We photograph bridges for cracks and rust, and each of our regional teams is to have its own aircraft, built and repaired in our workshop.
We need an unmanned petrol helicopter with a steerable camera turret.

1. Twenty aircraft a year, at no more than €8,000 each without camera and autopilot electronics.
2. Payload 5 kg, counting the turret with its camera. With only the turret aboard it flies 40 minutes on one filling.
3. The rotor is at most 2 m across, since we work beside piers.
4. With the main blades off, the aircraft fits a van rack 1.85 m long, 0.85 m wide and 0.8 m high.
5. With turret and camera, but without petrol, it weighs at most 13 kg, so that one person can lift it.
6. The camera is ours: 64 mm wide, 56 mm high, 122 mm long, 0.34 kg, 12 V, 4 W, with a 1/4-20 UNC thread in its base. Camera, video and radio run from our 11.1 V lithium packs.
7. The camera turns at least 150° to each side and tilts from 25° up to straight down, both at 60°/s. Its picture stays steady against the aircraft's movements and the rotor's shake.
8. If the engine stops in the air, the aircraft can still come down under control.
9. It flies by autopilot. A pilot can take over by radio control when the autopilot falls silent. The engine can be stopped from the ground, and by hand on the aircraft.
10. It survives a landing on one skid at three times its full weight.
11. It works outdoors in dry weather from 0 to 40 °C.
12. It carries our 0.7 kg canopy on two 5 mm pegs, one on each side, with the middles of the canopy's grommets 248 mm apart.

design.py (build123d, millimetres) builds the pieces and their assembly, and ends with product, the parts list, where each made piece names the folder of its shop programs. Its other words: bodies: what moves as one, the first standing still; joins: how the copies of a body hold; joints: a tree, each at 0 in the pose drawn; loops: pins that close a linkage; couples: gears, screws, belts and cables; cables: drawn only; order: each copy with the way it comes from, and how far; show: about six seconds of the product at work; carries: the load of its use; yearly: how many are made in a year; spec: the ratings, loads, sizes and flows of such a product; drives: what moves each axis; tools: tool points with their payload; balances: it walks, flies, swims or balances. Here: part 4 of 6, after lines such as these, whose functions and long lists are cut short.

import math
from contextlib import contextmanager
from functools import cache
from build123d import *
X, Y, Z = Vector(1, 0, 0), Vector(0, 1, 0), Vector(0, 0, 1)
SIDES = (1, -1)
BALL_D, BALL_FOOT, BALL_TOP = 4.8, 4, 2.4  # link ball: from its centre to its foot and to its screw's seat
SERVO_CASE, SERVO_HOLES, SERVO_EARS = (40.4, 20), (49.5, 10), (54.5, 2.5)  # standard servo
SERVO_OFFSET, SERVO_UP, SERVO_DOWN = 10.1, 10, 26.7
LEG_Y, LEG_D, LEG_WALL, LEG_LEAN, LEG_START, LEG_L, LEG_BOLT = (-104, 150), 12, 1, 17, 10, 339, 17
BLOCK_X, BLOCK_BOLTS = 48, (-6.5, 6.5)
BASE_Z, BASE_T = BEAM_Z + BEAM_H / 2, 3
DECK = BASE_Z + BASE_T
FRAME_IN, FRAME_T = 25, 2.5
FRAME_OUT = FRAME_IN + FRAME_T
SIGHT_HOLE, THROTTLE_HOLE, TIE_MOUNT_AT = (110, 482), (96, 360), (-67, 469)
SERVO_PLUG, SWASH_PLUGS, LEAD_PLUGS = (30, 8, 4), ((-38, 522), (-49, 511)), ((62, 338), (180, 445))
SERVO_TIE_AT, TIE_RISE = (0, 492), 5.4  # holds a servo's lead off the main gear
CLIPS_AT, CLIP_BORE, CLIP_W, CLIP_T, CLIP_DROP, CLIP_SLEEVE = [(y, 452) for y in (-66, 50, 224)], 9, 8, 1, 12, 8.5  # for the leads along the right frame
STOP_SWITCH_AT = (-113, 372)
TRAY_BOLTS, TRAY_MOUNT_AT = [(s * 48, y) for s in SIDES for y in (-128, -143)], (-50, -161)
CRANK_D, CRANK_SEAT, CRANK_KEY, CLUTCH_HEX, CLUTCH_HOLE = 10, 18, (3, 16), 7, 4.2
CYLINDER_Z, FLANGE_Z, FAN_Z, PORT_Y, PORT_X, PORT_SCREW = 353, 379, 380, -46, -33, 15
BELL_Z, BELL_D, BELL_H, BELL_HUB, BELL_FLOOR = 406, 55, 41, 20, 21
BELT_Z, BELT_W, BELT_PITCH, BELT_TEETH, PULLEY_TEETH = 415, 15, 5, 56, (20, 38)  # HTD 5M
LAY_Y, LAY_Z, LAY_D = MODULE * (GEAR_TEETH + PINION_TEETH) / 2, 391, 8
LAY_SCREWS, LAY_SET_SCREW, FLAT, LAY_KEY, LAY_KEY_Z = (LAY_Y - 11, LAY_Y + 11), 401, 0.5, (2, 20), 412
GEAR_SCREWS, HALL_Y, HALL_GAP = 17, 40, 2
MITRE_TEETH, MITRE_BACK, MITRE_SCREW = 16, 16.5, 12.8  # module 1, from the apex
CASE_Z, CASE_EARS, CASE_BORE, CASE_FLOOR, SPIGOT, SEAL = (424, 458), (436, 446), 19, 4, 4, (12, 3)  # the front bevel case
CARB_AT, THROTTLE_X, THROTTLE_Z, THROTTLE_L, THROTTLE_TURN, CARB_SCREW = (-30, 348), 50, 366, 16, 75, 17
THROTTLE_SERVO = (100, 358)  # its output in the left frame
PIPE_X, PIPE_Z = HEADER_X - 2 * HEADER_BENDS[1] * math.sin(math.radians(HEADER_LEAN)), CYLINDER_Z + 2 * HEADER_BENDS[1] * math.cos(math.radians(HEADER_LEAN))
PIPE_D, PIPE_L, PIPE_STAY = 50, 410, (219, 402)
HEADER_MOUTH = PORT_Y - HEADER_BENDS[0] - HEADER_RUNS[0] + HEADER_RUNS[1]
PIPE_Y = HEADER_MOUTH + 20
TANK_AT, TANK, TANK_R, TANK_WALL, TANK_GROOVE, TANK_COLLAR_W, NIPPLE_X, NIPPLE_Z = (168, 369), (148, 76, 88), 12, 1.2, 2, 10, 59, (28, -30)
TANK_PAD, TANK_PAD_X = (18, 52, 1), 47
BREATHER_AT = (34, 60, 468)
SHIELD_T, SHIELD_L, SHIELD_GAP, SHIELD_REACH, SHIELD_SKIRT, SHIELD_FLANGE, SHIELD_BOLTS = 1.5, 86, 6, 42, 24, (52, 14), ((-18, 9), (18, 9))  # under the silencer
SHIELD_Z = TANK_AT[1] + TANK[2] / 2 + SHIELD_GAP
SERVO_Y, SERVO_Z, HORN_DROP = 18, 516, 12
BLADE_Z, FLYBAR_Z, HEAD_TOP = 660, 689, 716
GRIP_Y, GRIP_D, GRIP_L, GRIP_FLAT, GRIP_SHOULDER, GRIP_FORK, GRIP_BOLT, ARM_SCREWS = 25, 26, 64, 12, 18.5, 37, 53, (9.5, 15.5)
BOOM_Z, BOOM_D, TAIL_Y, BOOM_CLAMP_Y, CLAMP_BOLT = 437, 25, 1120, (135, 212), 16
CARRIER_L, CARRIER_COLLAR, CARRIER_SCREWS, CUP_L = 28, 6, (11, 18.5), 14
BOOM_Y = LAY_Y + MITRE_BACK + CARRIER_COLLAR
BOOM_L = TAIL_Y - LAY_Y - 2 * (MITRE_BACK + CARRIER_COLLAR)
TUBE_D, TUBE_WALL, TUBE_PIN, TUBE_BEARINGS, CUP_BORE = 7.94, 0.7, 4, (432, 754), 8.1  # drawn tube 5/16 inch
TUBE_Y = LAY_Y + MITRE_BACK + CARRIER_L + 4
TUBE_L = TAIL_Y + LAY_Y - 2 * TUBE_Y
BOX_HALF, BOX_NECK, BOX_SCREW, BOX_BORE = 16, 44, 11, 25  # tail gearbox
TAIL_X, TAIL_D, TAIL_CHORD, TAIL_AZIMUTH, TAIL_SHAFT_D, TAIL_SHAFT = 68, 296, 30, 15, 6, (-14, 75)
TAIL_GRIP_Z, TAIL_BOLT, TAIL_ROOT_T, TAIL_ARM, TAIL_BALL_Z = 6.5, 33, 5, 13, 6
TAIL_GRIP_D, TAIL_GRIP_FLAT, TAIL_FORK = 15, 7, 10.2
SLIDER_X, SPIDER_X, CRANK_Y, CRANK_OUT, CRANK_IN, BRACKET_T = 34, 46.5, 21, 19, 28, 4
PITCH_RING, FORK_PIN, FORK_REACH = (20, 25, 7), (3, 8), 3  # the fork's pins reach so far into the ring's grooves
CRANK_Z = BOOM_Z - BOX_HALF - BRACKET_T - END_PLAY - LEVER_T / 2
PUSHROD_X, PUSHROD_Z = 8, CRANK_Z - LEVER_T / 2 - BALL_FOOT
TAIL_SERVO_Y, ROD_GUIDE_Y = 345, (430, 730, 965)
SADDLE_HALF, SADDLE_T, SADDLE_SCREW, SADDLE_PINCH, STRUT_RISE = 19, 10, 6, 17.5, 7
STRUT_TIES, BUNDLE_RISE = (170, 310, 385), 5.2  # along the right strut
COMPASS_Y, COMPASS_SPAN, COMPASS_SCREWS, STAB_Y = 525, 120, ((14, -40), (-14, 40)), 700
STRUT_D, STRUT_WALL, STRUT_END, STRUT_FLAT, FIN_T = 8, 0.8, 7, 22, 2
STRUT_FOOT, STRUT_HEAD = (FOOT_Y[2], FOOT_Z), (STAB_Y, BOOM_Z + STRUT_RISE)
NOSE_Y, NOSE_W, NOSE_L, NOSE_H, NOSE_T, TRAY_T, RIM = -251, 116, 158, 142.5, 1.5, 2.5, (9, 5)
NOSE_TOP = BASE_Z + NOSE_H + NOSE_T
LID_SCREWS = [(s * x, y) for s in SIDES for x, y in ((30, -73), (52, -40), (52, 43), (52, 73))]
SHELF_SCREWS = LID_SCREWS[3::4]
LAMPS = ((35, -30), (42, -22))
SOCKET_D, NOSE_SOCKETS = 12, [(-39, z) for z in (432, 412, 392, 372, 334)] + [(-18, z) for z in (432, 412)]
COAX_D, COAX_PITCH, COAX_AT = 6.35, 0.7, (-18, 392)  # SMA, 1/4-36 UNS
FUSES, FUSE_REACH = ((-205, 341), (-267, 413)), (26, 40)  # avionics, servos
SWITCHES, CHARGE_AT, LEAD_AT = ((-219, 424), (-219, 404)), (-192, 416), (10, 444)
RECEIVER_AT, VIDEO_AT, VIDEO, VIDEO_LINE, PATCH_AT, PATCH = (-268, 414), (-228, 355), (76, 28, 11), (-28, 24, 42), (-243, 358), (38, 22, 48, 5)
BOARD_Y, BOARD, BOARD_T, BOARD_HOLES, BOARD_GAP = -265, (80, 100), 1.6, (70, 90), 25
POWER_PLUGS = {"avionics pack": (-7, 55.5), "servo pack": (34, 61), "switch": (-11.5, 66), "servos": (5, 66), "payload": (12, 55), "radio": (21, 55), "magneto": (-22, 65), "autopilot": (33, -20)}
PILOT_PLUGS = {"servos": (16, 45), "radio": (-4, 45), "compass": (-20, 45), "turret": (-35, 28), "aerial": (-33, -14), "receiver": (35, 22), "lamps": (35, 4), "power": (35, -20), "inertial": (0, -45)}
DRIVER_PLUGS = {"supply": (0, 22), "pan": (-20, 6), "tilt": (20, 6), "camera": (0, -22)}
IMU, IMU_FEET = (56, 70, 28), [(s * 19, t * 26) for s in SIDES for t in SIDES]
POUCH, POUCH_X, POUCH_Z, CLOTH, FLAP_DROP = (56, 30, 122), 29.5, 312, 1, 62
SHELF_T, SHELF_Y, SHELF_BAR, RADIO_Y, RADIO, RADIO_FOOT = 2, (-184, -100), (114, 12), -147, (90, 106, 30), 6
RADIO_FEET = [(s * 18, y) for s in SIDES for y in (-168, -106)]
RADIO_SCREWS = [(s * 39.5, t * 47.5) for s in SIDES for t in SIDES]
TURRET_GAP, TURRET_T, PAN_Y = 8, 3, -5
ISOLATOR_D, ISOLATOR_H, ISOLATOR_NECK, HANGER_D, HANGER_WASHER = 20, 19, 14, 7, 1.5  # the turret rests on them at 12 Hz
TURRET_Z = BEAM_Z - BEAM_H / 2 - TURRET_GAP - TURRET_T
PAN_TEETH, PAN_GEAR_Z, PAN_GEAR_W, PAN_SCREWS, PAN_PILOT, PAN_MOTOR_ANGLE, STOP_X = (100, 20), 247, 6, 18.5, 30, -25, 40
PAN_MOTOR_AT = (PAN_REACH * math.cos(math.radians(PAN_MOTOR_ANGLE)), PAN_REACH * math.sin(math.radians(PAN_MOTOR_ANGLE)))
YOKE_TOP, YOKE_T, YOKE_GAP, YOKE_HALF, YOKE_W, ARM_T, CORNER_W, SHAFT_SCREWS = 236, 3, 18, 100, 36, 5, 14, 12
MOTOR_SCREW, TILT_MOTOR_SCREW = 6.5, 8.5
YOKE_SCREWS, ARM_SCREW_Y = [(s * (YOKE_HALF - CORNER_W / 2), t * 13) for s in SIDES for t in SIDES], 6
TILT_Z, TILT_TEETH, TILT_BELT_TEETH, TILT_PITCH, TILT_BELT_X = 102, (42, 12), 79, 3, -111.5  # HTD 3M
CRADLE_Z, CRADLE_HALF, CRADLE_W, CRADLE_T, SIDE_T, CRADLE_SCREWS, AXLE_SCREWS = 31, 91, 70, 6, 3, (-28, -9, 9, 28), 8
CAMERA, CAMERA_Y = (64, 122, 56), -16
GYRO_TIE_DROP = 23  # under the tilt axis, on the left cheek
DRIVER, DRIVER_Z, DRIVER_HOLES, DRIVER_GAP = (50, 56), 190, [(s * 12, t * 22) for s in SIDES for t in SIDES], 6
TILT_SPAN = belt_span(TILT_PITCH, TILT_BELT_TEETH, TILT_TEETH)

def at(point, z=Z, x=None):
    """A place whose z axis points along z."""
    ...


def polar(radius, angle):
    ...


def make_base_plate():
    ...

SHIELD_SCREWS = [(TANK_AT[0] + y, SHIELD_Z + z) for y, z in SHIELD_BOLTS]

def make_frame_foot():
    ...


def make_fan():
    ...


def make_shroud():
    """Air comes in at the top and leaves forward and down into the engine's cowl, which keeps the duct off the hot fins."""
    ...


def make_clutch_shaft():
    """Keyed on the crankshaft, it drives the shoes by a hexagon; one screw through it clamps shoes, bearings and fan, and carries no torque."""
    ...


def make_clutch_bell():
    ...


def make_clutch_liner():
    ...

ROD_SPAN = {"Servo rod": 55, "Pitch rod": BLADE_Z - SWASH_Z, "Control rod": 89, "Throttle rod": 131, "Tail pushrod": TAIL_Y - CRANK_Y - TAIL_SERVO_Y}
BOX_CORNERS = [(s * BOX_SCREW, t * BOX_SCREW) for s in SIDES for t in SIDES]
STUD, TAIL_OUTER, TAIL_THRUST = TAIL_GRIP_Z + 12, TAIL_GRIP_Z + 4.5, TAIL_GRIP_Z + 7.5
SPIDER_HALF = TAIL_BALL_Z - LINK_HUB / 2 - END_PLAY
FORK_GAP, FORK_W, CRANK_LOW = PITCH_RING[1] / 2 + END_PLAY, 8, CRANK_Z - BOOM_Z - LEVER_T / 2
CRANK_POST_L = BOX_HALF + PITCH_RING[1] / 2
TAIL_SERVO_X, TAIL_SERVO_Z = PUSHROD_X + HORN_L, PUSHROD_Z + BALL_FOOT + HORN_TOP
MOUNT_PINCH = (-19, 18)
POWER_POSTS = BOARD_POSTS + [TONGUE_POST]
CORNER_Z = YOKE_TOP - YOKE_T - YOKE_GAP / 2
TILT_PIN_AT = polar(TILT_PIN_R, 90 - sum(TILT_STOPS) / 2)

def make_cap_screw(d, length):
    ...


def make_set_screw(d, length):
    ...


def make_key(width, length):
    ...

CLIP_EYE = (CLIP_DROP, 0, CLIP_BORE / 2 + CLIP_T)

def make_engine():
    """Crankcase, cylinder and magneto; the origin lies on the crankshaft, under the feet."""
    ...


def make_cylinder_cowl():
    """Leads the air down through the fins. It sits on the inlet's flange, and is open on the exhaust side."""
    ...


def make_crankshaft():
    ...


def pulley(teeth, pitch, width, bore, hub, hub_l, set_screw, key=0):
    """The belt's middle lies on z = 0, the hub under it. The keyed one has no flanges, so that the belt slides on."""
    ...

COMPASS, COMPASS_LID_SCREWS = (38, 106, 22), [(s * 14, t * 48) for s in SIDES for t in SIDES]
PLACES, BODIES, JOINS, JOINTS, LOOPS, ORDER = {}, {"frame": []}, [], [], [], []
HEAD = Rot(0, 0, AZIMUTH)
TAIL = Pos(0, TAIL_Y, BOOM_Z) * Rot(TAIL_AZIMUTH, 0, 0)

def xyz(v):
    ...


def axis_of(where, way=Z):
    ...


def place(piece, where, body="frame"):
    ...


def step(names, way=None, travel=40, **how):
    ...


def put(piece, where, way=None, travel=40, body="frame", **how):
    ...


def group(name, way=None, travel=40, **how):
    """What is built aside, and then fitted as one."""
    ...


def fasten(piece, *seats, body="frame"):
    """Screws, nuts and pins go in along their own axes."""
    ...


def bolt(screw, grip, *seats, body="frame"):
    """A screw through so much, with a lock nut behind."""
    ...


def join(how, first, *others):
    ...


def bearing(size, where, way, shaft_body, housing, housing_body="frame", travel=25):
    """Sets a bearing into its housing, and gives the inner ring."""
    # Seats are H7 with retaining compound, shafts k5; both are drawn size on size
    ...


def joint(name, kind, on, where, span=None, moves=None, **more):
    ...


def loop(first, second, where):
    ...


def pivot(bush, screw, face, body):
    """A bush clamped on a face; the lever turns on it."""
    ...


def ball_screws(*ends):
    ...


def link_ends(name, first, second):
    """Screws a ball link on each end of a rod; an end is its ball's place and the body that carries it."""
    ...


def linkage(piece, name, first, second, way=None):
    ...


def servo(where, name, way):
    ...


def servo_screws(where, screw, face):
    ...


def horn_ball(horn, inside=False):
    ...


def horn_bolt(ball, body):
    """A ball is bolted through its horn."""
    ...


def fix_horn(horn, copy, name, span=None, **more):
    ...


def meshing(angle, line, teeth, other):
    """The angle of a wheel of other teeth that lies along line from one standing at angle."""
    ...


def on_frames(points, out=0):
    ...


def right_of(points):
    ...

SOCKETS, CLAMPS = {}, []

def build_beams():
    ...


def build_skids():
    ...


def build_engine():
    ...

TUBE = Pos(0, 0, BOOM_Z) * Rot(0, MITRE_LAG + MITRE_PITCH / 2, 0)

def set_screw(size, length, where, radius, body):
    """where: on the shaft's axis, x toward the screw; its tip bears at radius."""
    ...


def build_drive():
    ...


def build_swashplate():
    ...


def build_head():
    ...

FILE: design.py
def bevel_carrier(name, back, screws_toward, way, travel):
    """back: on the boom's axis at the gear's back, z into the boom."""
    turning = TUBE * at((0, back.position.Y, 0), axis_of(back), X)
    with group(name, way, travel):
        carrier = put("Bevel carrier", at(back.position, axis_of(back), screws_toward))
        rings = [bearing("686", back * Pos(0, 0, z), side, "tail drive", carrier) for z, side in ((0, -1), (CARRIER_L - 5, 1))]
        join("press", put("Stub shaft", turning, axis_of(back), 50, "tail drive"), *rings)
        put("Mitre gear", turning * Pos(0, 0, -MITRE_BACK), -axis_of(back), 25, "tail drive")
        set_screw(3, 4, turning * Pos(0, 0, MITRE_SCREW - MITRE_BACK), 3 - FLAT, "tail drive")


def saddle(piece, y, boom):
    where = at((0, y, BOOM_Z), -Y, X)
    join("clamp", boom, put(piece, where, Y, TAIL_Y - y))
    fasten("Screw M3x16", where * at((8, -SADDLE_PINCH, 0), X))
    return [Pos(s * SADDLE_SCREW, y, BOOM_Z + SADDLE_HALF + 2) for s in SIDES]


CRANK = Pos(SLIDER_X, TAIL_Y - CRANK_Y, BOOM_Z)
FORK_PINS = [CRANK * at((0, CRANK_OUT, s * (FORK_GAP - FORK_REACH)), s * Z) for s in SIDES]


def build_tail_rotor():
    """The gearbox with its shaft, rotor and pitch control."""
    box, shaft_line = Pos(0, TAIL_Y, BOOM_Z), TAIL * at((0, 0, 0), X, Y)
    housing = put("Tail gearbox", box)
    rings = [bearing("686", box * at((TAIL_SHAFT[0], 0, 0), X), 1, "tail rotor", housing, travel=40)]
    with group("tail shaft", X, 45):
        shaft = put("Tail shaft", shaft_line * Pos(0, 0, TAIL_SHAFT[0]), body="tail rotor")
        put("Mitre gear", shaft_line, -X, 45, "tail rotor")
        set_screw(3, 4, shaft_line * Pos(0, 0, MITRE_SCREW), TAIL_SHAFT_D / 2 - FLAT, "tail rotor")
        put("Tail sleeve", shaft_line * Pos(0, 0, TAIL_SHAFT[0] + 5), -X, 30, "tail rotor")
    with group("gearbox cover", X, 75):
        rings.append(bearing("686", box * at((MITRE_BACK, 0, 0), X), -1, "tail rotor", put("Gearbox cover", box * at((BOX_HALF, 0, 0), X))))
    join("press", shaft, *rings)
    fasten("Screw M2.5x8", *[box * at((BOX_HALF + 3, y, z), X) for y, z in BOX_CORNERS])
    put("Fin", box * at((-BOX_HALF - FIN_T, 0, 0), X, Y), -X)
    fasten("Screw M2.5x8", *[box * at((-BOX_HALF - FIN_T, y, z), -X) for y, z in BOX_CORNERS])
    ends = {}
    with group("tail slider", X, 55):
        ring = put("Pitch ring", box * at((SLIDER_X, 0, 0), X, Y), body="pitch ring")
        inner = bearing("688", box * at((SLIDER_X - 2.5, 0, 0), X), 1, "tail slider", ring, "pitch ring")
        slider = put("Tail slider", shaft_line * Pos(0, 0, SLIDER_X), -X, 30, "tail slider")
        join("press", slider, inner)
        join("glue", slider, put("Tail spider", shaft_line * Pos(0, 0, SPIDER_X), X, 20, "tail slider"))  # retaining compound
        for k in (1, 2):
            half, link = TAIL * Rot(180 * (k - 1), 0, 0), f"tail link {k}"
            eye, ends[k] = half * Pos(SPIDER_X, -TAIL_ARM, SPIDER_HALF), (half * at((TAIL_X, -TAIL_ARM, TAIL_BALL_Z), -Z, -X), f"tail blade {k}")
            step([place("Tail link", ends[k][0], link), place("Tail link ball", *ends[k])], axis_of(eye), 15)
            pivot("Link bush", "Screw M2x8", eye, "tail slider")
            joint(link, "hinge", "tail slider", eye * Pos(0, 0, 2.1))
            loop(link, ends[k][1], ends[k][0])
    with group("tail hub", X, 30):
        hub = put("Tail hub", TAIL * Pos(TAIL_X, 0, 0), body="tail rotor")
        for k in (1, 2):
            half, blade = TAIL * Rot(180 * (k - 1), 0, 0) * Pos(TAIL_X, 0, 0), f"tail blade {k}"
            with group(f"tail grip {k}", axis_of(half), 25):
                grip = put("Tail grip", half, body=blade)
                for z, way in ((TAIL_GRIP_Z, -1), (TAIL_OUTER, 1)):
                    join("press", hub, bearing("MR105", half * Pos(0, 0, z), way, "tail rotor", grip, blade, 35))
                put("Tail shim", half * Pos(0, 0, TAIL_THRUST), axis_of(half), 35, blade)
                step([place("Tail thrust race", half * Pos(0, 0, TAIL_THRUST + 0.5), blade), place("Tail thrust cage", half * Pos(0, 0, TAIL_THRUST + 1.9), "tail rotor")], axis_of(half), 35)
            put("Washer M3", half * Pos(0, 0, STUD), axis_of(half), 30, "tail rotor")
            put("Screw M3x8", half * Pos(0, 0, STUD + 0.5), axis_of(half), 35, "tail rotor")
            put("Tail blade", half * at((0, 0, TAIL_BOLT), X, Z), axis_of(half), 30, blade)
            for s in SIDES:
                put("Tail blade washer", half * at((s * TAIL_ROOT_T / 2, 0, TAIL_BOLT), s * X), axis_of(half), 20, blade)
            bolt("Blade bolt M3x20", 2 * TAIL_GRIP_FLAT, half * at((TAIL_GRIP_FLAT, 0, TAIL_BOLT), X), body=blade)
            joint(f"tail pitch {k}", "hinge", "tail rotor", half * at((0, 0, TAIL_GRIP_Z + 6), -Z), [-10, 25] if k == 1 else None, blade)
    set_screw(3, 5, shaft_line * Pos(0, 0, TAIL_X), TAIL_SHAFT_D / 2 - FLAT, "tail rotor")
    ball_screws(*ends.values())
    joint("tail rotor", "hinge", "frame", box * at((MITRE_BACK + 2.5, 0, 0), X))
    joint("tail slider", "slide", "tail rotor", box * at((SLIDER_X, 0, 0), X))
    joint("pitch ring", "hinge", "tail slider", box * at((SLIDER_X, 0, 0), X))
    LOOPS.extend({"between": ["pitch ring", "bellcrank"], "type": "slot", "at": xyz(pin.position), "axis": xyz(Z), "along": xyz(Y)} for pin in FORK_PINS)


ANTENNA = at((-20, 640, 290), (0, 0.6, 0.8))
STRUTS = {s: at((s * (FRAME_OUT + STRUT_WALL), *STRUT_FOOT), Vector(0, *STRUT_HEAD) - Vector(0, *STRUT_FOOT), X) for s in SIDES}


def build_tail():
    with group("tail", Y, 180):
        boom = put("Boom", at((0, BOOM_Y, BOOM_Z), Y, Z))
        with group("torque tube", Y, BOOM_L + 10):
            tube = put("Torque tube", TUBE * at((0, TUBE_Y, 0), Y, X), body="tail drive")
            for k, y in enumerate(TUBE_BEARINGS):
                with group(f"tube bearing {k + 1}", Y, TAIL_Y - y):
                    holder = put("Bearing holder", at((0, y, BOOM_Z), Y))
                    join("glue", tube, bearing("688", at((0, y, BOOM_Z), Y), 1, "tail drive", holder))  # retaining compound, on the bench
                join("press", boom, holder)
            for y in (TUBE_Y + TUBE_PIN, TUBE_Y + TUBE_L - TUBE_PIN):
                join("press", tube, put("Dowel 2x20", TUBE * at((-10, y, 0), X), axis_of(TUBE, X), 25, "tail drive"))  # too long to leave the tube inside the boom
        bevel_carrier("front bevel", at((0, LAY_Y + MITRE_BACK, BOOM_Z), Y), Z, -Y, 50)
        mount = Pos(0, TAIL_SERVO_Y + SERVO_OFFSET, BOOM_Z)
        join("clamp", boom, put("Servo mount", mount, Y, TAIL_Y - TAIL_SERVO_Y))
        bolt("Screw M3x14", 8, *[mount * Pos(MOUNT_PINCH[0], s * MOUNT_PINCH[1], 4) for s in SIDES])
        guide = lambda y: join("glue", boom, put("Rod guide", at((0, y, BOOM_Z), -Y, X), Y, TAIL_Y - y))
        guide(ROD_GUIDE_Y[0])
        compass_seats = [where for s in (-1, 1) for where in saddle("Compass saddle", COMPASS_Y + s * COMPASS_SPAN / 2, boom)]
        stabiliser_seats = saddle("Strut saddle", STAB_Y, boom)
        for y in ROD_GUIDE_Y[1:]:
            guide(y)
        bevel_carrier("rear bevel", at((0, TAIL_Y - MITRE_BACK, BOOM_Z), -Y), -Z, Y, 50)
        with group("tail gearbox", Y, 60):
            build_tail_rotor()
        under = Pos(0, TAIL_Y, BOOM_Z - BOX_HALF - BRACKET_T)
        with group("crank", -Y, 30):
            crank = put("Bellcrank", CRANK, body="bellcrank")
            join("press", crank, *[put("Dowel 3x8", where, axis_of(where), 12, "bellcrank") for where in FORK_PINS])
            put("Crank bracket", under, -Y, 30)
            put("Crank post", CRANK * Pos(0, 0, -BOX_HALF), -Y, 20)
            pivot("Pivot bush", "Screw M3x16", CRANK * at((0, 0, -BOX_HALF - BRACKET_T), -Z), "frame")
            pivot("Pivot bush", "Screw M3x12", CRANK * Pos(0, 0, CRANK_POST_L - BOX_HALF), "frame")
        fasten("Screw M3x14", *[under * at((0, -MITRE_BACK - z, 0), -Z) for z in CARRIER_SCREWS])
        joint("bellcrank", "hinge", "frame", CRANK * Pos(0, 0, CRANK_Z - BOOM_Z))
        origin = (TAIL_SERVO_X, TAIL_SERVO_Y, TAIL_SERVO_Z)
        where, horn = at(origin, -Z, -Y), at(origin, -Z, -X)
        servo(where, "tail servo", -Z)
        servo_screws(where, "Tapping screw 2.9x9.5", Pos(0, 0, SERVO_EARS[1]))
        fix_horn(horn, put("Servo horn", horn, -Z, 20, "tail servo"), "tail servo")
        front, rear = (horn_ball(horn), "tail servo"), (CRANK * at((-CRANK_IN, 0, PUSHROD_Z - BOOM_Z), -Z), "bellcrank")
        run = rear[0].position - front[0].position
        put("Tail pushrod", at(front[0].position + run / 2, run), -run, ROD_SPAN["Tail pushrod"], "tail pushrod")
        link_ends("tail pushrod", front, rear)
        horn_bolt(*front)
        ball_screws(rear)
        top = BOOM_Z + SADDLE_HALF
        with group("magnetometer", Z):
            put("Compass plate", Pos(0, COMPASS_Y, top))
            compass = place("Magnetometer", case := Pos(0, COMPASS_Y, top + 2))
            step([compass, *[place("Magnetometer screw", case * Pos(x, y, COMPASS[2])) for x, y in COMPASS_LID_SCREWS]], Z)
            fasten("Screw M3x6", *[at((x, COMPASS_Y + y, top), -Z) for x, y in COMPASS_SCREWS])
        fasten("Button screw M3x8", *compass_seats)
        join("press", compass, put("Compass plug", Pos(0, COMPASS_Y - COMPASS[1] / 2, top + 13), -Y))
        plate = put("Stabiliser", Pos(0, STAB_Y, top), Z)
        fasten("Button screw M3x8", *stabiliser_seats)
        join("glue", plate, put("GPS antenna", Pos(0, STAB_Y + 34, top + FIN_T), Z))  # foam tape
    join("clamp", boom, *CLAMPS)
    fasten("Screw M3x14", *[Pos(0, LAY_Y + MITRE_BACK + z, CASE_Z[1]) for z in CARRIER_SCREWS])
    joint("tail drive", "hinge", "frame", at((0, LAY_Y + MITRE_BACK + 2.5, BOOM_Z), Y))
    for s in SIDES:
        strut = put("Strut", STRUTS[s], s * X)
        fasten("Screw M4x12", at((s * (FRAME_OUT + 2 * STRUT_WALL), *STRUT_FOOT), s * X))
        put("Strut sleeve", at((s * SADDLE_HALF, *STRUT_HEAD), s * X), -Z)
        fasten("Screw M3x16", at((s * (FRAME_OUT + 2 * STRUT_WALL), *STRUT_HEAD), s * X))
    put("Radio antenna", ANTENNA, -Z)  # it hangs on its lead, which is tied to the right strut
    for along in STRUT_TIES:
        join("tie", strut, put("Cable tie", STRUTS[-1] * Pos(0, 0, along), in_place="tied"))


CLIPS = [at((-FRAME_OUT - CLIP_SLEEVE, *p), -X, -Z) for p in CLIPS_AT]


def build_fuel_and_exhaust():
    where = at((FRAME_OUT, *THROTTLE_SERVO), X, -Z)
    servo(where, "throttle servo", X)
    bolt("Screw M3x10", FRAME_T + SERVO_EARS[1], *servo_screws(where, None, Pos(0, 0, SERVO_EARS[1])))
    carb, spindle = at((38, *CARB_AT), X, Y), Pos(THROTTLE_X, CARB_AT[0], THROTTLE_Z)
    lever = spindle * Rot(0, 0, -THROTTLE_TURN / 2)
    step([body := place("Carburettor", carb), place("Throttle lever", lever, "throttle")], X)
    fasten("Screw M4x12", *[carb * Pos(s * CARB_SCREW, 0, 4) for s in SIDES])
    horn = at(where.position, X, (0, *polar(1, 90 + 33)))
    ends = (horn_ball(horn), "throttle servo"), (lever * Pos(THROTTLE_L, 0, BALL_FOOT), "throttle")
    with group("throttle rod", X):
        copy = put("Servo horn", horn, body="throttle servo")
        with group("throttle link", X, 20):
            linkage("Throttle rod", "throttle rod", *ends)
        horn_bolt(*ends[0])
    fix_horn(horn, copy, "throttle servo")
    ball_screws(ends[1])
    joint("throttle", "hinge", "frame", spindle * Pos(0, 0, -8), [0, THROTTLE_TURN])
    step([element := place("Air filter", carb * Pos(0, 0, 34)), place("Filter cap", carb * Pos(0, 0, 34))], X)
    join("clamp", body, element)
    with group("tank", X, 160):
        tank = put("Fuel tank", Pos(0, *TANK_AT))
        collars = [put("Tank collar", at((FRAME_OUT, *TANK_AT), X, Y), -X, 130)]
        for pad in (Pos(TANK_PAD_X, TANK_AT[0], TANK_AT[1] + TANK[2] / 2), at((TANK_PAD_X, TANK_AT[0] - TANK[1] / 2, TANK_AT[1]), -Y)):
            join("glue", tank, put("Tank pad", pad, axis_of(pad), 15))
    collars.append(put("Tank collar", at((-FRAME_OUT, *TANK_AT), -X, Y), -X, 70))
    join("press", tank, *collars)
    JOINS.extend([collar, frame, "glue"] for collar, frame in zip(collars, ("Left frame-1", "Right frame-1")))
    put("Heat shield", at((-FRAME_OUT, TANK_AT[0], SHIELD_Z), Z, -X), -X)
    bolt("Screw M3x10", SHIELD_T + FRAME_T, *[where * Pos(0, 0, SHIELD_T) for where in right_of(SHIELD_SCREWS)])
    for clip in CLIPS:  # the leads are clipped in before the exhaust covers them
        put("Clip sleeve", clip * Pos(0, 0, -CLIP_SLEEVE), -X, 15)
        put("Cable clip", clip, -X, 15)
        fasten("Screw M3x20", clip * Pos(0, 0, 2 * CLIP_T))
        through_window = [[0, -14, -10], [-45, 0, 0]] if clip is CLIPS[1] else []
        put("Lock nut M3", clip * at((0, 0, -CLIP_SLEEVE - FRAME_T), -Z), path=[[14, 0, 0], *through_window])
    port = at((PORT_X, PORT_Y, CYLINDER_Z), -X, Y)
    with group("header", path=[[-8, 0, 0], [0, 0, 20], [-80, 0, 0]]):
        header = put("Header", Pos(port.position))
        join("weld", header, put("Header flange", port, X, 20))
        join("weld", header, coupling := put("Exhaust coupling", at((PIPE_X, HEADER_MOUTH - 16, PIPE_Z), Y), Y, 30))  # TIG, with 309L filler
    fasten("Screw M4x12", *[port * Pos(0, s * (PORT_SCREW + 0.5), 3) for s in SIDES])  # the flange is bedded in exhaust paste
    with group("tuned pipe", Y, 480):
        pipe = put("Tuned pipe", at((PIPE_X, PIPE_Y, PIPE_Z), Y))
        join("clamp", pipe, put("Pipe clamp", at((PIPE_X, PIPE_STAY[0], PIPE_Z), -Y, X), Y, 160))
    join("press", coupling, pipe)  # only a seal, bedded in exhaust paste: the clamp band holds the pipe
    fasten("Screw M5x12", at((PIPE_X + PIPE_D / 2, *PIPE_STAY), -X))
    put("Breather", Pos(*BREATHER_AT), Z, 15)  # pushed into the end of the vent hose


def panel_part(piece, where):
    put(piece, where, axis_of(where), 45)
    put("Panel nut M12", where * at((0, 0, -NOSE_T), -Z), -axis_of(where), 45)


def build_avionics():
    wall = lambda s, y, z: at((s * NOSE_W / 2, y, z), s * X, Y)
    back_wall = lambda x, z: at((x, NOSE_Y + NOSE_L / 2, z), Y)
    floor = NOSE_TOP + SHELF_T + RADIO_FOOT
    box = put("Radio box", Pos(0, RADIO_Y, floor), Z)
    bolt("Screw M3x16", 2 + RADIO_FOOT + SHELF_T, *[Pos(x, y, floor + 2) for x, y in RADIO_FEET])
    join("glue", box, put("Radio modem", Pos(0, RADIO_Y + 10, floor + 2), Z))  # foam tape
    put("Radio lid", Pos(0, RADIO_Y, floor + RADIO[2]), Z)
    fasten("Tapping screw 2.9x9.5", *[Pos(x, RADIO_Y + y, floor + RADIO[2] + NOSE_T) for x, y in RADIO_SCREWS])
    with group("nose box", -Y, 60):
        floor = BASE_Z - TRAY_T
        tray = put("Nose tray", Pos(0, NOSE_Y, floor))
        with group("inertial unit", Z):
            put("Inertial unit", Pos(0, BOARD_Y, BASE_Z + 10))
            for x, y in IMU_FEET:
                put("Sensor damper", Pos(x, BOARD_Y + y, BASE_Z), -Z, 20)
        fasten("Lock nut M4", *[at((x, BOARD_Y + y, floor), -Z) for x, y in IMU_FEET])
        *posts, tongue_post = [Pos(x, BOARD_Y + y, 0) for x, y in POWER_POSTS]
        level_1 = BASE_Z + 2 * FRAME_IN
        for post in (*posts, tongue_post):
            put("Spacer", post * Pos(0, 0, BASE_Z), Z)
            fasten("Screw M3x8", post * at((0, 0, floor), -Z))
        put("Power board", Pos(0, BOARD_Y, level_1), Z)
        fasten("Screw M3x6", tongue_post * Pos(0, 0, level_1 + BOARD_T))
        fasten("Standoff M3x25", *[post * Pos(0, 0, level_1 + BOARD_T) for post in posts])
        put("Autopilot board", Pos(0, BOARD_Y, level_1 + BOARD_T + BOARD_GAP), Z)
        fasten("Screw M3x6", *[post * Pos(0, 0, level_1 + 2 * BOARD_T + BOARD_GAP) for post in posts])
        with group("nose shell", Z, 110):  # its leads are then plugged straight down, through the open top
            rims = [put("Box rim", Pos(0, NOSE_Y, BASE_Z))]
            left, right = (put(name, Pos(0, NOSE_Y, BASE_Z), s * X, 70) for name, s in (("Left shell", 1), ("Right shell", -1)))
            rims.append(put("Box rim", Pos(0, NOSE_Y, BASE_Z + NOSE_H - RIM[1]), Z))
            join("weld", left, right, *rims)
            join("weld", right, *rims)
            *rear, magneto = [back_wall(*p) for p in NOSE_SOCKETS]
            for where in rear:
                panel_part("Panel socket", where)
            panel_part("Magneto socket", magneto)
            put("Coax socket", back_wall(*COAX_AT), -Y, 25)
            fasten("Coax nut", back_wall(*COAX_AT))
            panel_part("Charge socket", wall(1, *CHARGE_AT))
            for piece, p in zip(("Fuse holder", "Servo fuse holder"), FUSES):
                panel_part(piece, wall(-1, *p))
            for p in SWITCHES:
                put("Toggle switch", wall(1, *p), path=[[-40, 0, 0], [0, 0, 70]])
                fasten("Panel nut M6", wall(1, *p))
            join("snap", left, put("Grommet", at((LEAD_AT[0], NOSE_Y - NOSE_L / 2, LEAD_AT[1]), -Y), -Y, 15))
        fasten("Screw M3x8", *[at((x, NOSE_Y + y, floor), -Z) for x, y in LID_SCREWS])
        with group("nose lid", Z):
            lid = put("Box lid", Pos(0, NOSE_Y, NOSE_TOP - NOSE_T))
            for name, (x, y) in zip(("Red lamp", "Green lamp"), LAMPS):
                join("glue", lid, put(name, Pos(x, NOSE_Y + y, NOSE_TOP - NOSE_T - 1), -Z, 15))
        fasten("Button screw M3x6", *[Pos(x, NOSE_Y + y, NOSE_TOP) for x, y in LID_SCREWS if (x, y) not in SHELF_SCREWS])
        fasten("Coax plug", back_wall(*COAX_AT))
        fasten("Magneto plug", magneto)
        fasten("Cable plug", *rear)
        join("glue", left, put("Receiver", wall(1, *RECEIVER_AT), X))
        step([video := place("Video transmitter", wall(1, *VIDEO_AT)), place("Video connector", VIDEO_ELBOW)], X)
        join("glue", left, video)
        join("glue", right, put("Patch antenna", at((-NOSE_W / 2, *PATCH_AT), -X, -Y), -X))
        join("glue", tray, put("Tie mount", Pos(*TRAY_MOUNT_AT, BASE_Z), Z, 6))
        for s, shell in ((1, left), (-1, right)):
            back = Pos(s * POUCH_X, NOSE_Y - NOSE_L / 2, POUCH_Z)
            pouch = put("Pouch", back, -Y)
            put("Avionics pack" if s > 0 else "Servo pack", back * Pos(0, -POUCH[1] / 2, CLOTH), Z, 130)
            join("glue", shell, pouch)
            join("sew", pouch, put("Pouch flap", back, Z, 75))  # sewn at the back; its front opens on hook-and-loop tape for the pack
    bolt("Screw M4x12", BASE_T + TRAY_T, *[Pos(x, y, DECK) for x, y in TRAY_BOLTS])
    fasten("Button screw M3x8", *[Pos(x, NOSE_Y + y, NOSE_TOP + SHELF_T) for x, y in SHELF_SCREWS])
    for piece, places in (("Tie mount", right_of([TIE_MOUNT_AT]) + on_frames([SERVO_TIE_AT])), ("Servo plug", SERVO_PLUGS)):
        for where in places:
            join("glue", "Left frame-1" if where.position.X > 0 else "Right frame-1", put(piece, where, axis_of(where), 6))
    for where in PLUGS:
        put("Battery plug", where, -Y)


PLUGS = (at((44, -369, 381), (0.15, 0, 1), (1, 0, -0.15)), at((-62, -369, 402), (0.6, 0, 0.8), (0.8, 0, -0.6)))
SERVO_PLUGS = [at((s * FRAME_OUT, *p), s * X, Z) for s in SIDES for p in SWASH_PLUGS] + right_of(LEAD_PLUGS)
VIDEO_ELBOW = at((NOSE_W / 2 + VIDEO[2] / 2, VIDEO_AT[0] + VIDEO_LINE[0], VIDEO_AT[1] + VIDEO[1] / 2), Z, Y)
PAN = Pos(0, PAN_Y, 0)
TILT = at((0, PAN_Y, TILT_Z), X, Y)
GYRO_TIE = at((CRADLE_HALF, PAN_Y, TILT_Z - GYRO_TIE_DROP), -X, Y - Z)

def build_turret():
    feet = [Pos(s * BLOCK_X, y, TURRET_Z - ISOLATOR_H) for s in SIDES for y in LEG_Y]
    with group("turret", -Z, 25):
        plate = put("Turret plate", Pos(0, 0, TURRET_Z))
        for foot in feet:
            join("snap", plate, isolator := put("Isolator", foot, -Z, 15))
            join("press", isolator, put("Hanger sleeve", foot, -Z, 35))
        bolts = [polar(PAN_SCREWS, a) for a in range(45, 360, 90)]
        with group("pan bearing", -Z):
            housing = put("Pan housing", PAN * Pos(0, 0, PAN_GEAR_Z))
            rings = [bearing("6802", PAN * Pos(0, 0, z), way, "yoke", housing) for z, way in ((PAN_GEAR_Z, -1), (TURRET_Z - 5, 1))]
            gear = put("Pan gear", PAN * Pos(0, 0, PAN_GEAR_Z), -Z)
            fasten("Screw M3x12", *[PAN * at((x, y, PAN_GEAR_Z), -Z) for x, y in bolts])
            join("press", gear, put("Stop pin", PAN * Pos(STOP_X, 0, PAN_GEAR_Z - 6), -Z, 15))
        fasten("Screw M3x8", *[PAN * Pos(x, y, TURRET_Z + TURRET_T) for x, y in bolts])
        with group("yoke", -Z, 50):
            under = YOKE_TOP - YOKE_T
            top = put("Yoke top", PAN * Pos(0, 0, under), body="yoke")
            shaft = put("Pan shaft", PAN * Pos(0, 0, YOKE_TOP), Z, body="yoke")
            fasten("Screw M3x8", *[PAN * at((*polar(SHAFT_SCREWS, a), under), -Z) for a in range(45, 360, 90)], body="yoke")
            join("press", top, put("Stop pin", PAN * Pos(-STOP_X, 0, under), Z, 15, "yoke"))
            join("press", top, put("Cable bush", PAN * Pos(0, 0, under), -Z, 15, "yoke"))
            motor = PAN * Pos(*PAN_MOTOR_AT, under)
            turning = motor * Rot(0, 0, meshing(0, PAN_MOTOR_ANGLE, *PAN_TEETH))
            step([place("Pan motor", motor, "yoke"), place("Pan motor shaft", turning, "pan pinion")], -Z)
            fasten("Screw M2x6", *[motor * Pos(s * MOTOR_SCREW, 0, YOKE_T) for s in SIDES], body="yoke")
            put("Pan pinion", turning * Pos(0, 0, PAN_GEAR_Z - under), Z, 25, "pan pinion")
            set_screw(3, 4, turning * Pos(0, 0, PAN_GEAR_Z - under - 5), 2 - FLAT, "pan pinion")
            for s in SIDES:
                put("Yoke corner", PAN * Pos(s * (YOKE_HALF - CORNER_W / 2), 0, CORNER_Z), -Z, body="yoke")
            fasten("Screw M3x10", *[PAN * Pos(x, y, YOKE_TOP) for x, y in YOKE_SCREWS], body="yoke")
            put("Yoke tie", PAN * Pos(0, 0, under - YOKE_GAP - YOKE_T), -Z, 50, "yoke")
            fasten("Screw M3x10", *[PAN * at((x, y, under - YOKE_GAP - YOKE_T), -Z) for x, y in YOKE_SCREWS], body="yoke")
            arm_screws = lambda s: fasten("Screw M3x12", *[PAN * at((s * (YOKE_HALF + ARM_T), t * ARM_SCREW_Y, CORNER_Z), s * X) for t in SIDES], body="yoke")
            with group("left arm", X):
                pivots = {1: bearing("688", TILT * Pos(0, 0, YOKE_HALF), 1, "cradle", put("Left arm", TILT * Pos(0, 0, YOKE_HALF), body="yoke"), "yoke")}
                posts = [PAN * at((YOKE_HALF + ARM_T, y, DRIVER_Z + z), X) for y, z in DRIVER_HOLES]
                fasten("Standoff M3x6", *posts, body="yoke")
                put("Turret board", PAN * at((YOKE_HALF + ARM_T + DRIVER_GAP, 0, DRIVER_Z), X, Y), X, body="yoke")
                fasten("Screw M3x6", *[post * Pos(0, 0, DRIVER_GAP + BOARD_T) for post in posts], body="yoke")
            arm_screws(1)
            axles = {}
            with group("cradle", -X, 30):
                floor = put("Cradle floor", PAN * Pos(0, 0, CRADLE_Z), body="cradle")
                for s in SIDES:
                    face = at((s * (CRADLE_HALF + SIDE_T), PAN_Y, TILT_Z), s * X, s * Y)
                    with group("left cheek" if s > 0 else "right cheek", s * X):
                        side = put("Cradle side", face * Pos(0, 0, -SIDE_T), body="cradle")
                        axles[s] = put("Idle axle" if s > 0 else "Drive axle", face, s * X, body="cradle")
                        fasten("Screw M3x8", *[face * at((*polar(AXLE_SCREWS, a), -SIDE_T), -Z) for a in (30, 150, 270)], body="cradle")
                    fasten("Screw M2.5x8", *[face * Pos(y, CRADLE_Z + CRADLE_T / 2 - TILT_Z, 0) for y in CRADLE_SCREWS], body="cradle")
                join("glue", side, put("Gyro", at((-CRADLE_HALF, PAN_Y, TILT_Z - 29), X), X, 25, "cradle"))  # both gyros sit on foam tape
                join("glue", floor, put("Gyro", PAN * Pos(-42, 26, CRADLE_Z + CRADLE_T), Z, 25, "cradle"))
                join("glue", "Cradle side-1", put("Tie mount", GYRO_TIE, -X, 10, "cradle"))
                stand = PAN * Pos(0, 0, CRADLE_Z + CRADLE_T)
                front = stand * at((0, CAMERA_Y - CAMERA[1] / 2 + 2, CAMERA[2] / 2), -Y)
                step([place("Camera", stand, "cradle"), place("Camera face", front, "cradle"), place("Camera lens", front, "cradle")], Z)
                fasten("Camera screw", PAN * at((0, 0, CRADLE_Z), -Z), body="cradle")
            with group("right arm", -X):
                face = TILT * Pos(0, 0, -YOKE_HALF - ARM_T)
                arm = put("Right arm", face, body="yoke")
                pivots[-1] = bearing("688", face, -1, "cradle", arm, "yoke")
                join("press", arm, put("Tilt stop pin", face * Pos(*TILT_PIN_AT), X, 15, "yoke"))
                tilt_motor = at((-YOKE_HALF, PAN_Y, TILT_Z + TILT_SPAN), -X, -Y)
                step([place("Tilt motor", tilt_motor, "yoke"), place("Tilt motor shaft", tilt_motor, "tilt pulley")], X)
                fasten("Screw M2x8", *[tilt_motor * Pos(s * TILT_MOTOR_SCREW, 0, ARM_T) for s in SIDES], body="yoke")
            arm_screws(-1)
            for piece, z, bore, body in (("Cradle pulley", TILT_Z, 8, "cradle"), ("Tilt pulley", TILT_Z + TILT_SPAN, 4, "tilt pulley")):
                wheel = at((TILT_BELT_X, PAN_Y, z), X, -Y)
                put(piece, wheel, -X, 30, body)
                set_screw(3, 4, wheel * Pos(0, 0, -7.5), bore / 2 - FLAT, body)
            put("Tilt belt", at((TILT_BELT_X, PAN_Y, TILT_Z), X, Z), body="yoke", in_place="wound")  # endless: slipped on with the pulleys
        join("snap", shaft, put("Circlip", PAN * Pos(0, 0, TURRET_Z), Z, 15, "yoke"))
    for foot in feet:  # the washers are wider than the plate's holes, and catch it if a damper tears
        put("Hanger washer", foot * Pos(0, 0, -HANGER_WASHER), -Z, 15)
        fasten("Screw M4x40", foot * at((0, 0, -HANGER_WASHER), -Z))
    join("press", shaft, *rings)
    for s in SIDES:
        join("press", axles[s], pivots[s])
    joint("pan", "hinge", "frame", PAN * Pos(0, 0, TURRET_Z - 10), [-170, 170], "yoke")
    joint("pan pinion", "hinge", "yoke", motor)
    joint("tilt", "hinge", "yoke", at((0, PAN_Y, TILT_Z), -X), [-90, 30], "cradle")  # the camera's nose sweeps down to the skids' plane, so it looks down only in flight
    joint("tilt pulley", "hinge", "yoke", tilt_motor)


def build_blades():
    for k in (1, 2):
        root = HEAD * Rot(0, 0, 180 * (k - 1)) * at((0, -GRIP_Y - GRIP_BOLT, BLADE_Z), Z, -Y)
        put("Main blade", root, axis_of(root, X), 50, f"blade {k}")
        bolt("Blade bolt M5x35", 2 * GRIP_FLAT, root * Pos(0, 0, GRIP_FLAT), body=f"blade {k}")


for stage in (build_engine, build_drive, build_beams, build_swashplate, build_head, build_fuel_and_exhaust, build_skids, build_tail, build_avionics, build_turret, build_blades):
    stage()


def copies(piece, shape):
    return [where * shape for where in PLACES[piece]]


# ---------------------------------------------------------------- cables and hoses
CABLES = []


def cable(d, colour, *points, start=None, end=None, ways={}):
    """A smooth run through the points; one that another body carries is (body, point)."""
    bodies = [p[0] if isinstance(p, tuple) and isinstance(p[0], str) else "frame" for p in points]
    spots = [Vector(p[1] if body != "frame" else p) for body, p in zip(bodies, points)]
    chords = [(b - a).normalized() for a, b in zip(spots, spots[1:])]
    ways = [start or chords[0], *[ways.get(k + 1, a + b) for k, (a, b) in enumerate(zip(chords, chords[1:]))], end or chords[-1]]
    CABLES.append({"d": d, "finish": colour + " plastic", "through": [[body, xyz(p), xyz(Vector(way).normalized())] for body, p, way in zip(bodies, spots, ways)]})


def beside(points, *shift):
    return [Vector(p) + Vector(shift) for p in points]


def on(body, *points):
    return [(body, p) for p in points]


def boot(k, x=0, z=0):
    """Where a cable leaves the plug on socket k."""
    return Vector(NOSE_SOCKETS[k - 1][0] + x, NOSE_Y + NOSE_L / 2 + 36, NOSE_SOCKETS[k - 1][1] + z)


def pins(k, x=0, z=0):
    return boot(k, x, z) - Y * 48


def servo_lead(k, end):
    """Where a lead enters or leaves servo plug k."""
    return (SERVO_PLUGS[k] * Pos(end * SERVO_PLUG[0] / 2, 0, SERVO_PLUG[2] / 2)).position


def on_strut(side, *stations):
    return [(STRUTS[-1] * Pos(side * 1.3, -BUNDLE_RISE, along)).position for along in stations]


def in_clips(x, z, count=len(CLIPS)):
    """A lead's way through the clips on the right frame, so far off the bundle's middle."""
    return [(clip * Pos(CLIP_EYE)).position + Vector(x, y, z) for clip in CLIPS[:count] for y in (-CLIP_W, 0, CLIP_W)]


def power_plug(name, x=0, y=0):
    return Vector(POWER_PLUGS[name][0] + x, BOARD_Y + POWER_PLUGS[name][1] + y, BASE_Z + 2 * FRAME_IN + BOARD_T)


def pilot_plug(name):
    return Vector(PILOT_PLUGS[name][0], BOARD_Y + PILOT_PLUGS[name][1], BASE_Z + 2 * FRAME_IN + 2 * BOARD_T + BOARD_GAP)


def driver_plug(name):
    return "yoke", Vector(YOKE_HALF + ARM_T + DRIVER_GAP + BOARD_T, PAN_Y + DRIVER_PLUGS[name][0], DRIVER_Z + DRIVER_PLUGS[name][1])


def lay_supply():
    """Each pack's two leads go to its plug, and on through the grommet: red by the fuse, black straight to the power board."""
    pole = lambda k, x, z: (PLUGS[k] * Pos(x, 0, z)).position
    way = [axis_of(plug, X) for plug in PLUGS]
    fuses, switches = [Vector(reach - NOSE_W / 2, *p) for reach, p in zip(FUSE_REACH, FUSES)], [Vector(NOSE_W / 2 - 18, *p) for p in SWITCHES]
    above = lambda plug: [plug + Z * 26, plug]
    for colour, s in (("red", 1), ("black", -1)):
        cable(2, colour, (56.5, -345 - 2 * s, 433), (78, -354 - 2 * s, 432), (92 + 2 * s, -364, 408), (88 + 2 * s, -369, 384 - 2 * s), pole(0, 27, -3 * s), start=(1, 0, 0.2), end=-way[0])
        cable(2.6, colour, (-14 - 2.4 * s, -360.5, 432), (-10 - 2 * s, -368, 425), (-12 - 2 * s, -374, 405 - s), (-24 - s, -372, 384 - 2 * s), pole(1, 27, -3 * s), start=-Y, end=-way[1])
        left, right = (Vector(LEAD_AT[0] + x, NOSE_Y - NOSE_L / 2, LEAD_AT[1] + z * s) for x, z in ((1.3, 1), (-1, 1.3)))
        inside = [(4, -220, 434), (-4, -189, 406), (-5, -187, 362), (-15, -200, 345), fuses[0] + Z * 2] if s > 0 else [(6, -240, 436), (-6, -213, 418), *above(power_plug("avionics pack", -2))]
        cable(2, colour, pole(0, -22, 3 * s), (6, -371, 392 + 2 * s), (-2, -371 - s, 416), (6, -366 - s, 440 + s), left - Y * 12, left, left + Y * 10, *inside, start=-way[0], end=-X if s > 0 else -Z)
        inside = [(8, -294, 434), (0, -273, 418), fuses[1] + Z * 2] if s > 0 else [(16, -250, 438), (31, -214, 428), *above(power_plug("servo pack", 0, -3.6))]
        cable(2.6, colour, pole(1, -22, 3 * s), (-86 + 2 * s, -366, 428), (-62, -362, 446 - s), (-16, -354, 449 + s), right - Y * 10, right, right + Y * 10, *inside, start=-way[1], end=-X if s > 0 else -Z)
    cable(2, "red", fuses[0] - Z * 2, (-4, -198, 341), (12, -187, 362), (18, -190, 404), (25, -217, 424), switches[0] - Y * 3, start=X, end=X)
    cable(2, "red", switches[0] + Y * 3, (22, -212, 420), (0, -209, 406), *above(power_plug("avionics pack", 2)), start=-X, end=-Z)
    cable(2.6, "red", fuses[1] - Z * 2, (4, -254, 413), (26, -212, 416), *above(power_plug("servo pack", 0, 3.6)), start=X, end=-Z)
    cable(2, "grey", switches[1], (22, -214, 405), (-4, -202, 402), *above(power_plug("switch")), start=-X, end=-Z)  # two cores, to the gate of the servos' transistor
    # The charging socket reaches each pack through its fuse, ahead of the switches
    charge = Vector(NOSE_W / 2 - 12, *CHARGE_AT)
    cable(1.5, "red", charge + Z * 2, (33, -196, 423), (24, -210, 429), (29, -221, 426), switches[0] - Y * 3, start=-X, end=X)
    cable(1.5, "red", charge - Y * 2, (26, -202, 418), (12, -234, 420), (0, -260, 414), fuses[1] - Z * 2, start=-X, end=-X)
    cable(2, "black", charge, (24, -194, 412), (-4, -205, 402), *above(power_plug("avionics pack", -2)), start=-X, end=-Z)


def lay_nose_box():
    """Inside: from the boards to the sockets, lamps and radio sets."""
    down = {4: [(-40, -203, 402), (-42, -200, 380)], 5: [(-46, -206, 402), (-47, -196, 362), (-45, -196, 343)]}
    for k, name in ((1, "radio"), (2, "servos"), (3, "compass"), (4, "servos"), (5, "turret"), (6, "servos")):
        plug = pilot_plug(name)
        cable(2, "grey", plug, plug + Vector(-4, 5, 17), *down.get(k, [pins(k, -1.5) + Vector(2, -13, 2)]), pins(k, -1.5), start=Z, end=Y)
    for k, name, x in ((1, "radio", 0), (2, "servos", -8), (3, "radio", 0), (4, "servos", 0), (5, "payload", 0), (6, "servos", 8), (7, "magneto", 0)):
        plug = power_plug(name, x)
        over = [(-26, -203, 397), *beside(down[k][1:], 3, 0, 0)] if k in down else [pins(k, 1.5) + Vector(2, -13, -2)]
        cable(2, "red", plug, plug + Vector(-1, 0, 22), *over, pins(k, 1.5), start=Z, end=Y)
    cable(2.5, "grey", power_plug("autopilot"), (40, -285, 378), (52, -285, 391), (44, -285, 408), pilot_plug("power"), start=Z, end=-Z)
    cable(2, "grey", (0, BOARD_Y - IMU[1] / 2, 338), (0, -320, 352), (0, -326, 392), (0, -318, 406), pilot_plug("inertial"), start=-Y, end=-Z)
    for x, y in LAMPS:
        cable(1.5, "green", (x, NOSE_Y + y, NOSE_TOP - NOSE_T - 5), pilot_plug("lamps"), start=-Z, end=-Z)
    cable(2, "orange", (NOSE_W / 2, *RECEIVER_AT), (44, -264, 413), pilot_plug("receiver"), start=-X, end=-Z)
    cable(2, "black", (NOSE_W / 2, *VIDEO_AT), (47, -225, 362), (45, -214, 386), (24, -211, 396), (13, -210, 388), power_plug("payload"), start=-X, end=-Z)
    cable(2, "black", (NOSE_W / 2, *VIDEO_AT), (47, -226, 352), (42, -204, 342), (0, -194, 330), (-32, -195, 329), pins(5, 0, -2), start=-X, end=Y)  # video from the turret
    cable(1.5, "black", pilot_plug("aerial"), (-28, -270, 402), (-20, -235, 408), (-16, -204, 398), (COAX_AT[0], NOSE_Y + NOSE_L / 2 - 9, COAX_AT[1]), start=Z, end=Y)


def lay_airframe():
    # Radio: the grey lead from socket 1, and the receiver's bundle
    cable(5, "#8a8a8e", boot(1), (-46, -116, 446), (-58, -130, 472), (-58, -178, 487), (-36, -216, 487), (-2, -228, 482), (20, -204, 479), (20, RADIO_Y - 16, 479), start=Y, end=Y, ways={6: Y})
    for colour, y in (("orange", -2), ("#b07040", 0), ("orange", 2)):
        cable(1.8, colour, (65, -258 + 3 * y, 433), (64, -236 + y, 456 - y / 2), (64 + y, -190, 459), (64 + y, -146, 456), (62 + y / 2, -127 + y, 472), (48, -127 + y, 483), (35, -127 + y, 483), start=Z, end=-X)
    # The receiver's aerial in its orange tube
    cable(1, "black", (66, -243, 398), (72, -205, 380), (78, -150, 338), (88, -122, 329), (94, -122, 320), start=Y)
    cable(3.5, "#ff6a30", (99, -112, 329), (94, -122, 320), (76, -132, 286), (52, -150, 243), (9, -172, 168), (-24, -200, 95))
    cable(1, "black", (-24, -200, 95), (-42, -212, 52), (-52, -220, 1))
    # The video transmitter's lead, round the back of the box to its antenna
    cable(2.5, "#6a5a50", (VIDEO_ELBOW * Pos(VIDEO_LINE[2] - VIDEO_LINE[0], 0, 4.8)).position, (65, -166, 366), (63, -157, 342), (50, -158, 322), (20, -162, 316), (-24, -162, 316),
          (*TRAY_MOUNT_AT, BASE_Z + TIE_RISE), (-63, -170, 316), (-62, -196, 313), (-61, -230, 318), (-(NOSE_W + PATCH[3]) / 2, PATCH_AT[0], PATCH_AT[1] - PATCH[2] / 2), start=Y, end=Z)
    # Swashplate servos: those in the left frame from socket 6, over the frame's edge; those in the right frame from socket 2
    trunks = {1: [boot(6), (-10, -114, 437), (4, -94, 453), (14, -88, 474), (27, -83, 496)], -1: [boot(2), (-40, -112, 422), (-38, -90, 452), (-34, *TIE_MOUNT_AT)]}
    for s, near, far in ((1, 0, 1), (-1, 2, 3)):
        colour = "orange" if s > 0 else "#d0607a"
        cable(2, colour, *beside(trunks[s], 0, 0.7, -0.7), (s * 38, -58, 490), (s * 35, -42, 493), servo_lead(near, -1), start=Y, end=Z)
        cable(2, colour, *beside(trunks[s], 0, -0.7, 0.7), (s * 35, -67, 515), (s * 34, -62, 535), (s * 31, -52, 537), servo_lead(far, 1), start=Y, end=-Z)
        last = [(38, 11, 490), (46, 16, 490), (50, SERVO_Y, 495.8)] if s > 0 else [(-35.5, 11, 489.5), (-35, SERVO_Y, 495.8)]
        cable(2, colour, servo_lead(far, -1), (s * 33, -43, 490), (s * 35, -34, 490), (s * 35.5, -13, 492), (s * (FRAME_OUT + TIE_RISE), *SERVO_TIE_AT), *last, start=-Z, end=Z)
    cable(2, "orange", servo_lead(0, 1), (35, -40, 547), (41, -48, 543), (39, -44, 531), (33, -SERVO_Y - 10, 530), start=Z, end=Y)
    cable(2, "#d0607a", servo_lead(2, 1), (-35, -35, 548), (-46, -24, 548), (-50, -SERVO_Y, 536.2), start=Z, end=-Z)
    # Socket 4: the throttle servo, and the tail servo along the frame
    side = [(-42, -108, 400), (-42, -92, 430)]
    cable(2.5, "grey", boot(4, 0, -1.3), (-42, -106, 358), (-42, -78, 330), (-41, -36, 321), (-40, 10, 325), (-32, 34, 336), servo_lead(4, -1), start=Y, end=Y)
    cable(2.5, "grey", servo_lead(4, 1), (-34, 88, 344), (-30, 96, 355), (-16, 99, 361), (FRAME_OUT - SERVO_DOWN, THROTTLE_SERVO[0], 362), start=Y, end=X)
    cable(2.5, "black", boot(4, 0, 1.3), *beside(side, 3, 0, 3), *in_clips(3.2, 0, 2), (-35, 140, 445), servo_lead(5, -1), start=Y, end=Y)
    cable(2.5, "black", servo_lead(5, 1), (-31, 225, 444), (-22, 268, 451), (4, 298, 459), (23, 318, 455), (TAIL_SERVO_X, TAIL_SERVO_Y - SERVO_OFFSET, 453), start=Y, end=Y)
    # Socket 7: the magneto's stop lead with its own earth core, by the stop switch and down the cool side; and the screened ignition lead
    terminals = Vector(FRAME_IN + NOSE_T - 18, *STOP_SWITCH_AT)
    cable(3, "white", boot(7), (-17, -120, 404), (-11, -114, 384), (-3, -113, 374), terminals, start=Y, end=X)
    cable(3, "white", terminals, (-1, -118, 368), (4, -124, 354), (16, -108, 346), (26, -95, 341), (36, -80, 328), (38, -56, 322), (42, -18, 322), (45, -2, 334), (30, 0, 346), start=-X, end=-X)
    cable(4, "black", (-5, -99, 359), (-20, -97, 369), (-38, -84, 380), (-50, -42, 383), (-46, -18, 370), (-29, -10, 364), start=(-0.7, 0, 0.7), end=X)
    # Socket 3: Hall sensor and magnetometer
    cable(2, "black", boot(3, -2, 2), *beside(side, 0, -2, 3), *in_clips(1, 2.8, 2), (-42, 88, 452), (-38, 110, 474), (-20, SIGHT_HOLE[0] - 3, SIGHT_HOLE[1] + 3), (-4, 80, 503), (0, 50, 509), (0, HALL_Y, 500), start=Y, end=-Z)
    cable(4, "black", boot(3, 1, -1), *side, *in_clips(0, 0), (-30, 275, 438), (-14, 320, 461), (-2, 364, 477), (0, 405, 472), (0, COMPASS_Y - 94, BOOM_Z + SADDLE_HALF + 13), start=Y, end=Y)
    # The two aerials' coaxial leads, down the back of the frame and up the right strut
    drop = [(-40, 242, 433), (-37, 248, 410), (-33, 258, 370), (-29, 286, 351)]
    cable(2.5, "#8a8a8e", (COAX_AT[0], NOSE_Y + NOSE_L / 2 + 22, COAX_AT[1]), (-24, -134, 386), (-38, -118, 386), *beside(side, -3.4, 0, -1), *in_clips(-2.6, -1.9), *beside(drop, -3.4, 0, -1), *on_strut(-1, 110, 120, *STRUT_TIES, 400),
          (-27, 640, 443), (-14, 672, 461), (0, STAB_Y + 10, 465), start=Y, end=Y)
    cable(2.5, "black", (-35, -160, 483), (-39, -170, 484), (-48, -172, 485), (-62, -158, 478), (-53, -108, 454), *in_clips(-2.4, 2.1), *beside(drop, 0, 0, -3.6), *on_strut(1, 110, *STRUT_TIES, 400),
          (-20, 638, 430), (-18, 660, 410), (-20, 672, 370), (-20, 666, 330), (ANTENNA * Pos(0, 0, 10)).position, start=(-0.5, -1, 0), end=-axis_of(ANTENNA))
    # Petrol: feed from the clunk, by which the tank is also filled; the primer's return; and the vent, whose riser ends under the tank's top
    back, feed = [(NIPPLE_X, TANK_AT[0] - TANK[1] / 2 - 7.4, TANK_AT[1] + z) for z in NIPPLE_Z]
    barb = lambda z: (56, CARB_AT[0] + 19, CARB_AT[1] + z)
    cable(5, "#c8d020", feed, (60, 92, 342), (61, 58, 352), (59, 24, 346), barb(-8), start=-Y, end=-Y)
    cable(5, "#c8d020", back, (61, 92, 398), (64, 50, 398), (66, 28, 378), (60, 10, 359), barb(8), start=-Y, end=-Y)
    cable(5, "#c8d020", (66, TANK_AT[0] + 20, TANK_AT[1] - TANK[2] / 2 + 1), (72, 172, 319), (74, 126, 326), (70, 72, 356), (70, 48, 388), (54, 50, 416), (36, 60, 442), BREATHER_AT, start=(0.5, -0.6, -0.6), end=Z)


def lay_turret():
    """Socket 5's cable runs over the turret plate, hangs in a loop on the left, and twists in the hollow pan shaft."""
    x, y = PAN_MOTOR_AT
    for z, reach in ((0, 0), (-4.5, 26)):
        cable(4, "#707074", boot(5, 0, 2 + z), (-38, -104, 331 + z), (-46 + z, -76, 326 + z), (-58 + z, -52, 306), (-36, -60, 283 + z), (30, -62, 283 + z), (82, -42, 283 + z), (134, -24, 277 + 2 * z),
              (174 - reach, -18, 258 + 3 * z), (192 - reach, -8, 230 + 3 * z), (168 - reach / 1.5, 16, 226 + 2 * z), (143, 24 + z, 258), (114, 16 + z, 279), (50, 2 + z, 277), (14, PAN_Y + 2.2 + z, 285), (0, PAN_Y + 2.2 + z, 271),
              *on("yoke", (0, PAN_Y + 2.2 + z, 237), (14, PAN_Y + 2.2 + z, 223), (56, PAN_Y + 6, 223 + z / 2), (82, PAN_Y + 26, 224 + z / 2), (116, PAN_Y + 32, 224 + z / 2), (134, PAN_Y + 14, 218 + z / 2)), driver_plug("supply"), start=Y, end=-X, ways={14: -X, 15: -Z, 16: -Z, 17: X})
    cable(2, "black", driver_plug("pan"), *on("yoke", (121, -32, 196), (110, -42, 188), (84, -34, 172), (62, -31, 172), (x, PAN_Y + y, YOKE_TOP - YOKE_T - 50)), start=X, end=Z)
    cable(2, "yellow", driver_plug("tilt"), *on("yoke", (121, 22, 198), (110, 32, 204), (70, 16, 206), (-20, 6, 204), (-54, PAN_Y, 184), (27 - YOKE_HALF, PAN_Y, TILT_Z + TILT_SPAN)), start=X, end=-X)
    jack = lambda s: ("cradle", (14 * s, PAN_Y + CAMERA_Y + CAMERA[1] / 2 + 8, CRADLE_Z + CRADLE_T + CAMERA[2] - 18))
    cable(3, "black", driver_plug("camera"), *on("yoke", (140, 6, 170), (158, 24, 140), (140, 44, 102)), *on("cradle", (92, 62, 78), (40, 76, 72)), jack(1), start=X, end=-Y)
    cable(2.5, "#b08030", driver_plug("camera"), *on("yoke", (124, 6, 166), (112, 28, 166), (64, 30, 164), (30, 34, 160)), *on("cradle", (60, 56, 118), (24, 76, 92), (-8, 68, 77)), jack(-1), start=X, end=-Y)
    # The gyros' lead flexes beside the tilt axis and is tied to the left cheek, so that its arch tilts with the camera
    cable(3, "black", driver_plug("camera"), *on("yoke", (128, 10, 160), (110, 27, 152), (84, 10, 146), (82, -16, 122)),
          *on("cradle", (GYRO_TIE * Pos(0, 0, TIE_RISE)).position, (82, 18, 70), (70, 35, 86), (54, 34, 112), (8, 32, 134), (-47, 30, 157), (-76, 28, 132), (-62, 20, 92), (10 - CRADLE_HALF, PAN_Y, TILT_Z - 29)), start=X, end=-X)
    cable(1.5, "black", *on("cradle", (6 - CRADLE_HALF, PAN_Y, TILT_Z - 38), (-76, 8, 50), (-51, PAN_Y + 26, CRADLE_Z + CRADLE_T + 5)), start=-Z, end=X)


for run in (lay_supply, lay_nose_box, lay_airframe, lay_turret):
    run()

if __name__ == "__main__":
    assembly = Compound(children=[
        *copies("Base plate", make_base_plate()),  # Base plate
        *copies("Frame foot", make_frame_foot()),  # Frame foot
        *copies("Screw M4x12", make_cap_screw(4, 12)),  # Screw M4x12
        *copies("Engine", make_engine()),  # Engine
        *copies("Cylinder cowl", make_cylinder_cowl()),  # Cylinder cowl
        *copies("Crankshaft", make_crankshaft()),  # Crankshaft
        *copies("Key 3x16", make_key(*CRANK_KEY)),  # Key 3x16
        *copies("Fan", make_fan()),  # Fan
        *copies("Clutch shaft", make_clutch_shaft()),  # Clutch shaft
        *copies("Set screw M3x5", make_set_screw(3, 5)),  # Set screw M3x5
        *copies("Shroud", make_shroud()),  # Shroud
        *copies("Screw M3x25", make_cap_screw(3, 25)),  # Screw M3x25
        *copies("Clutch bell", make_clutch_bell()),  # Clutch bell
        *copies("Engine pulley", pulley(PULLEY_TEETH[0], BELT_PITCH, BELT_W, BELL_HUB, 0, 0, 0)),  # Engine pulley
        *copies("Clutch liner", make_clutch_liner()),  # Clutch liner
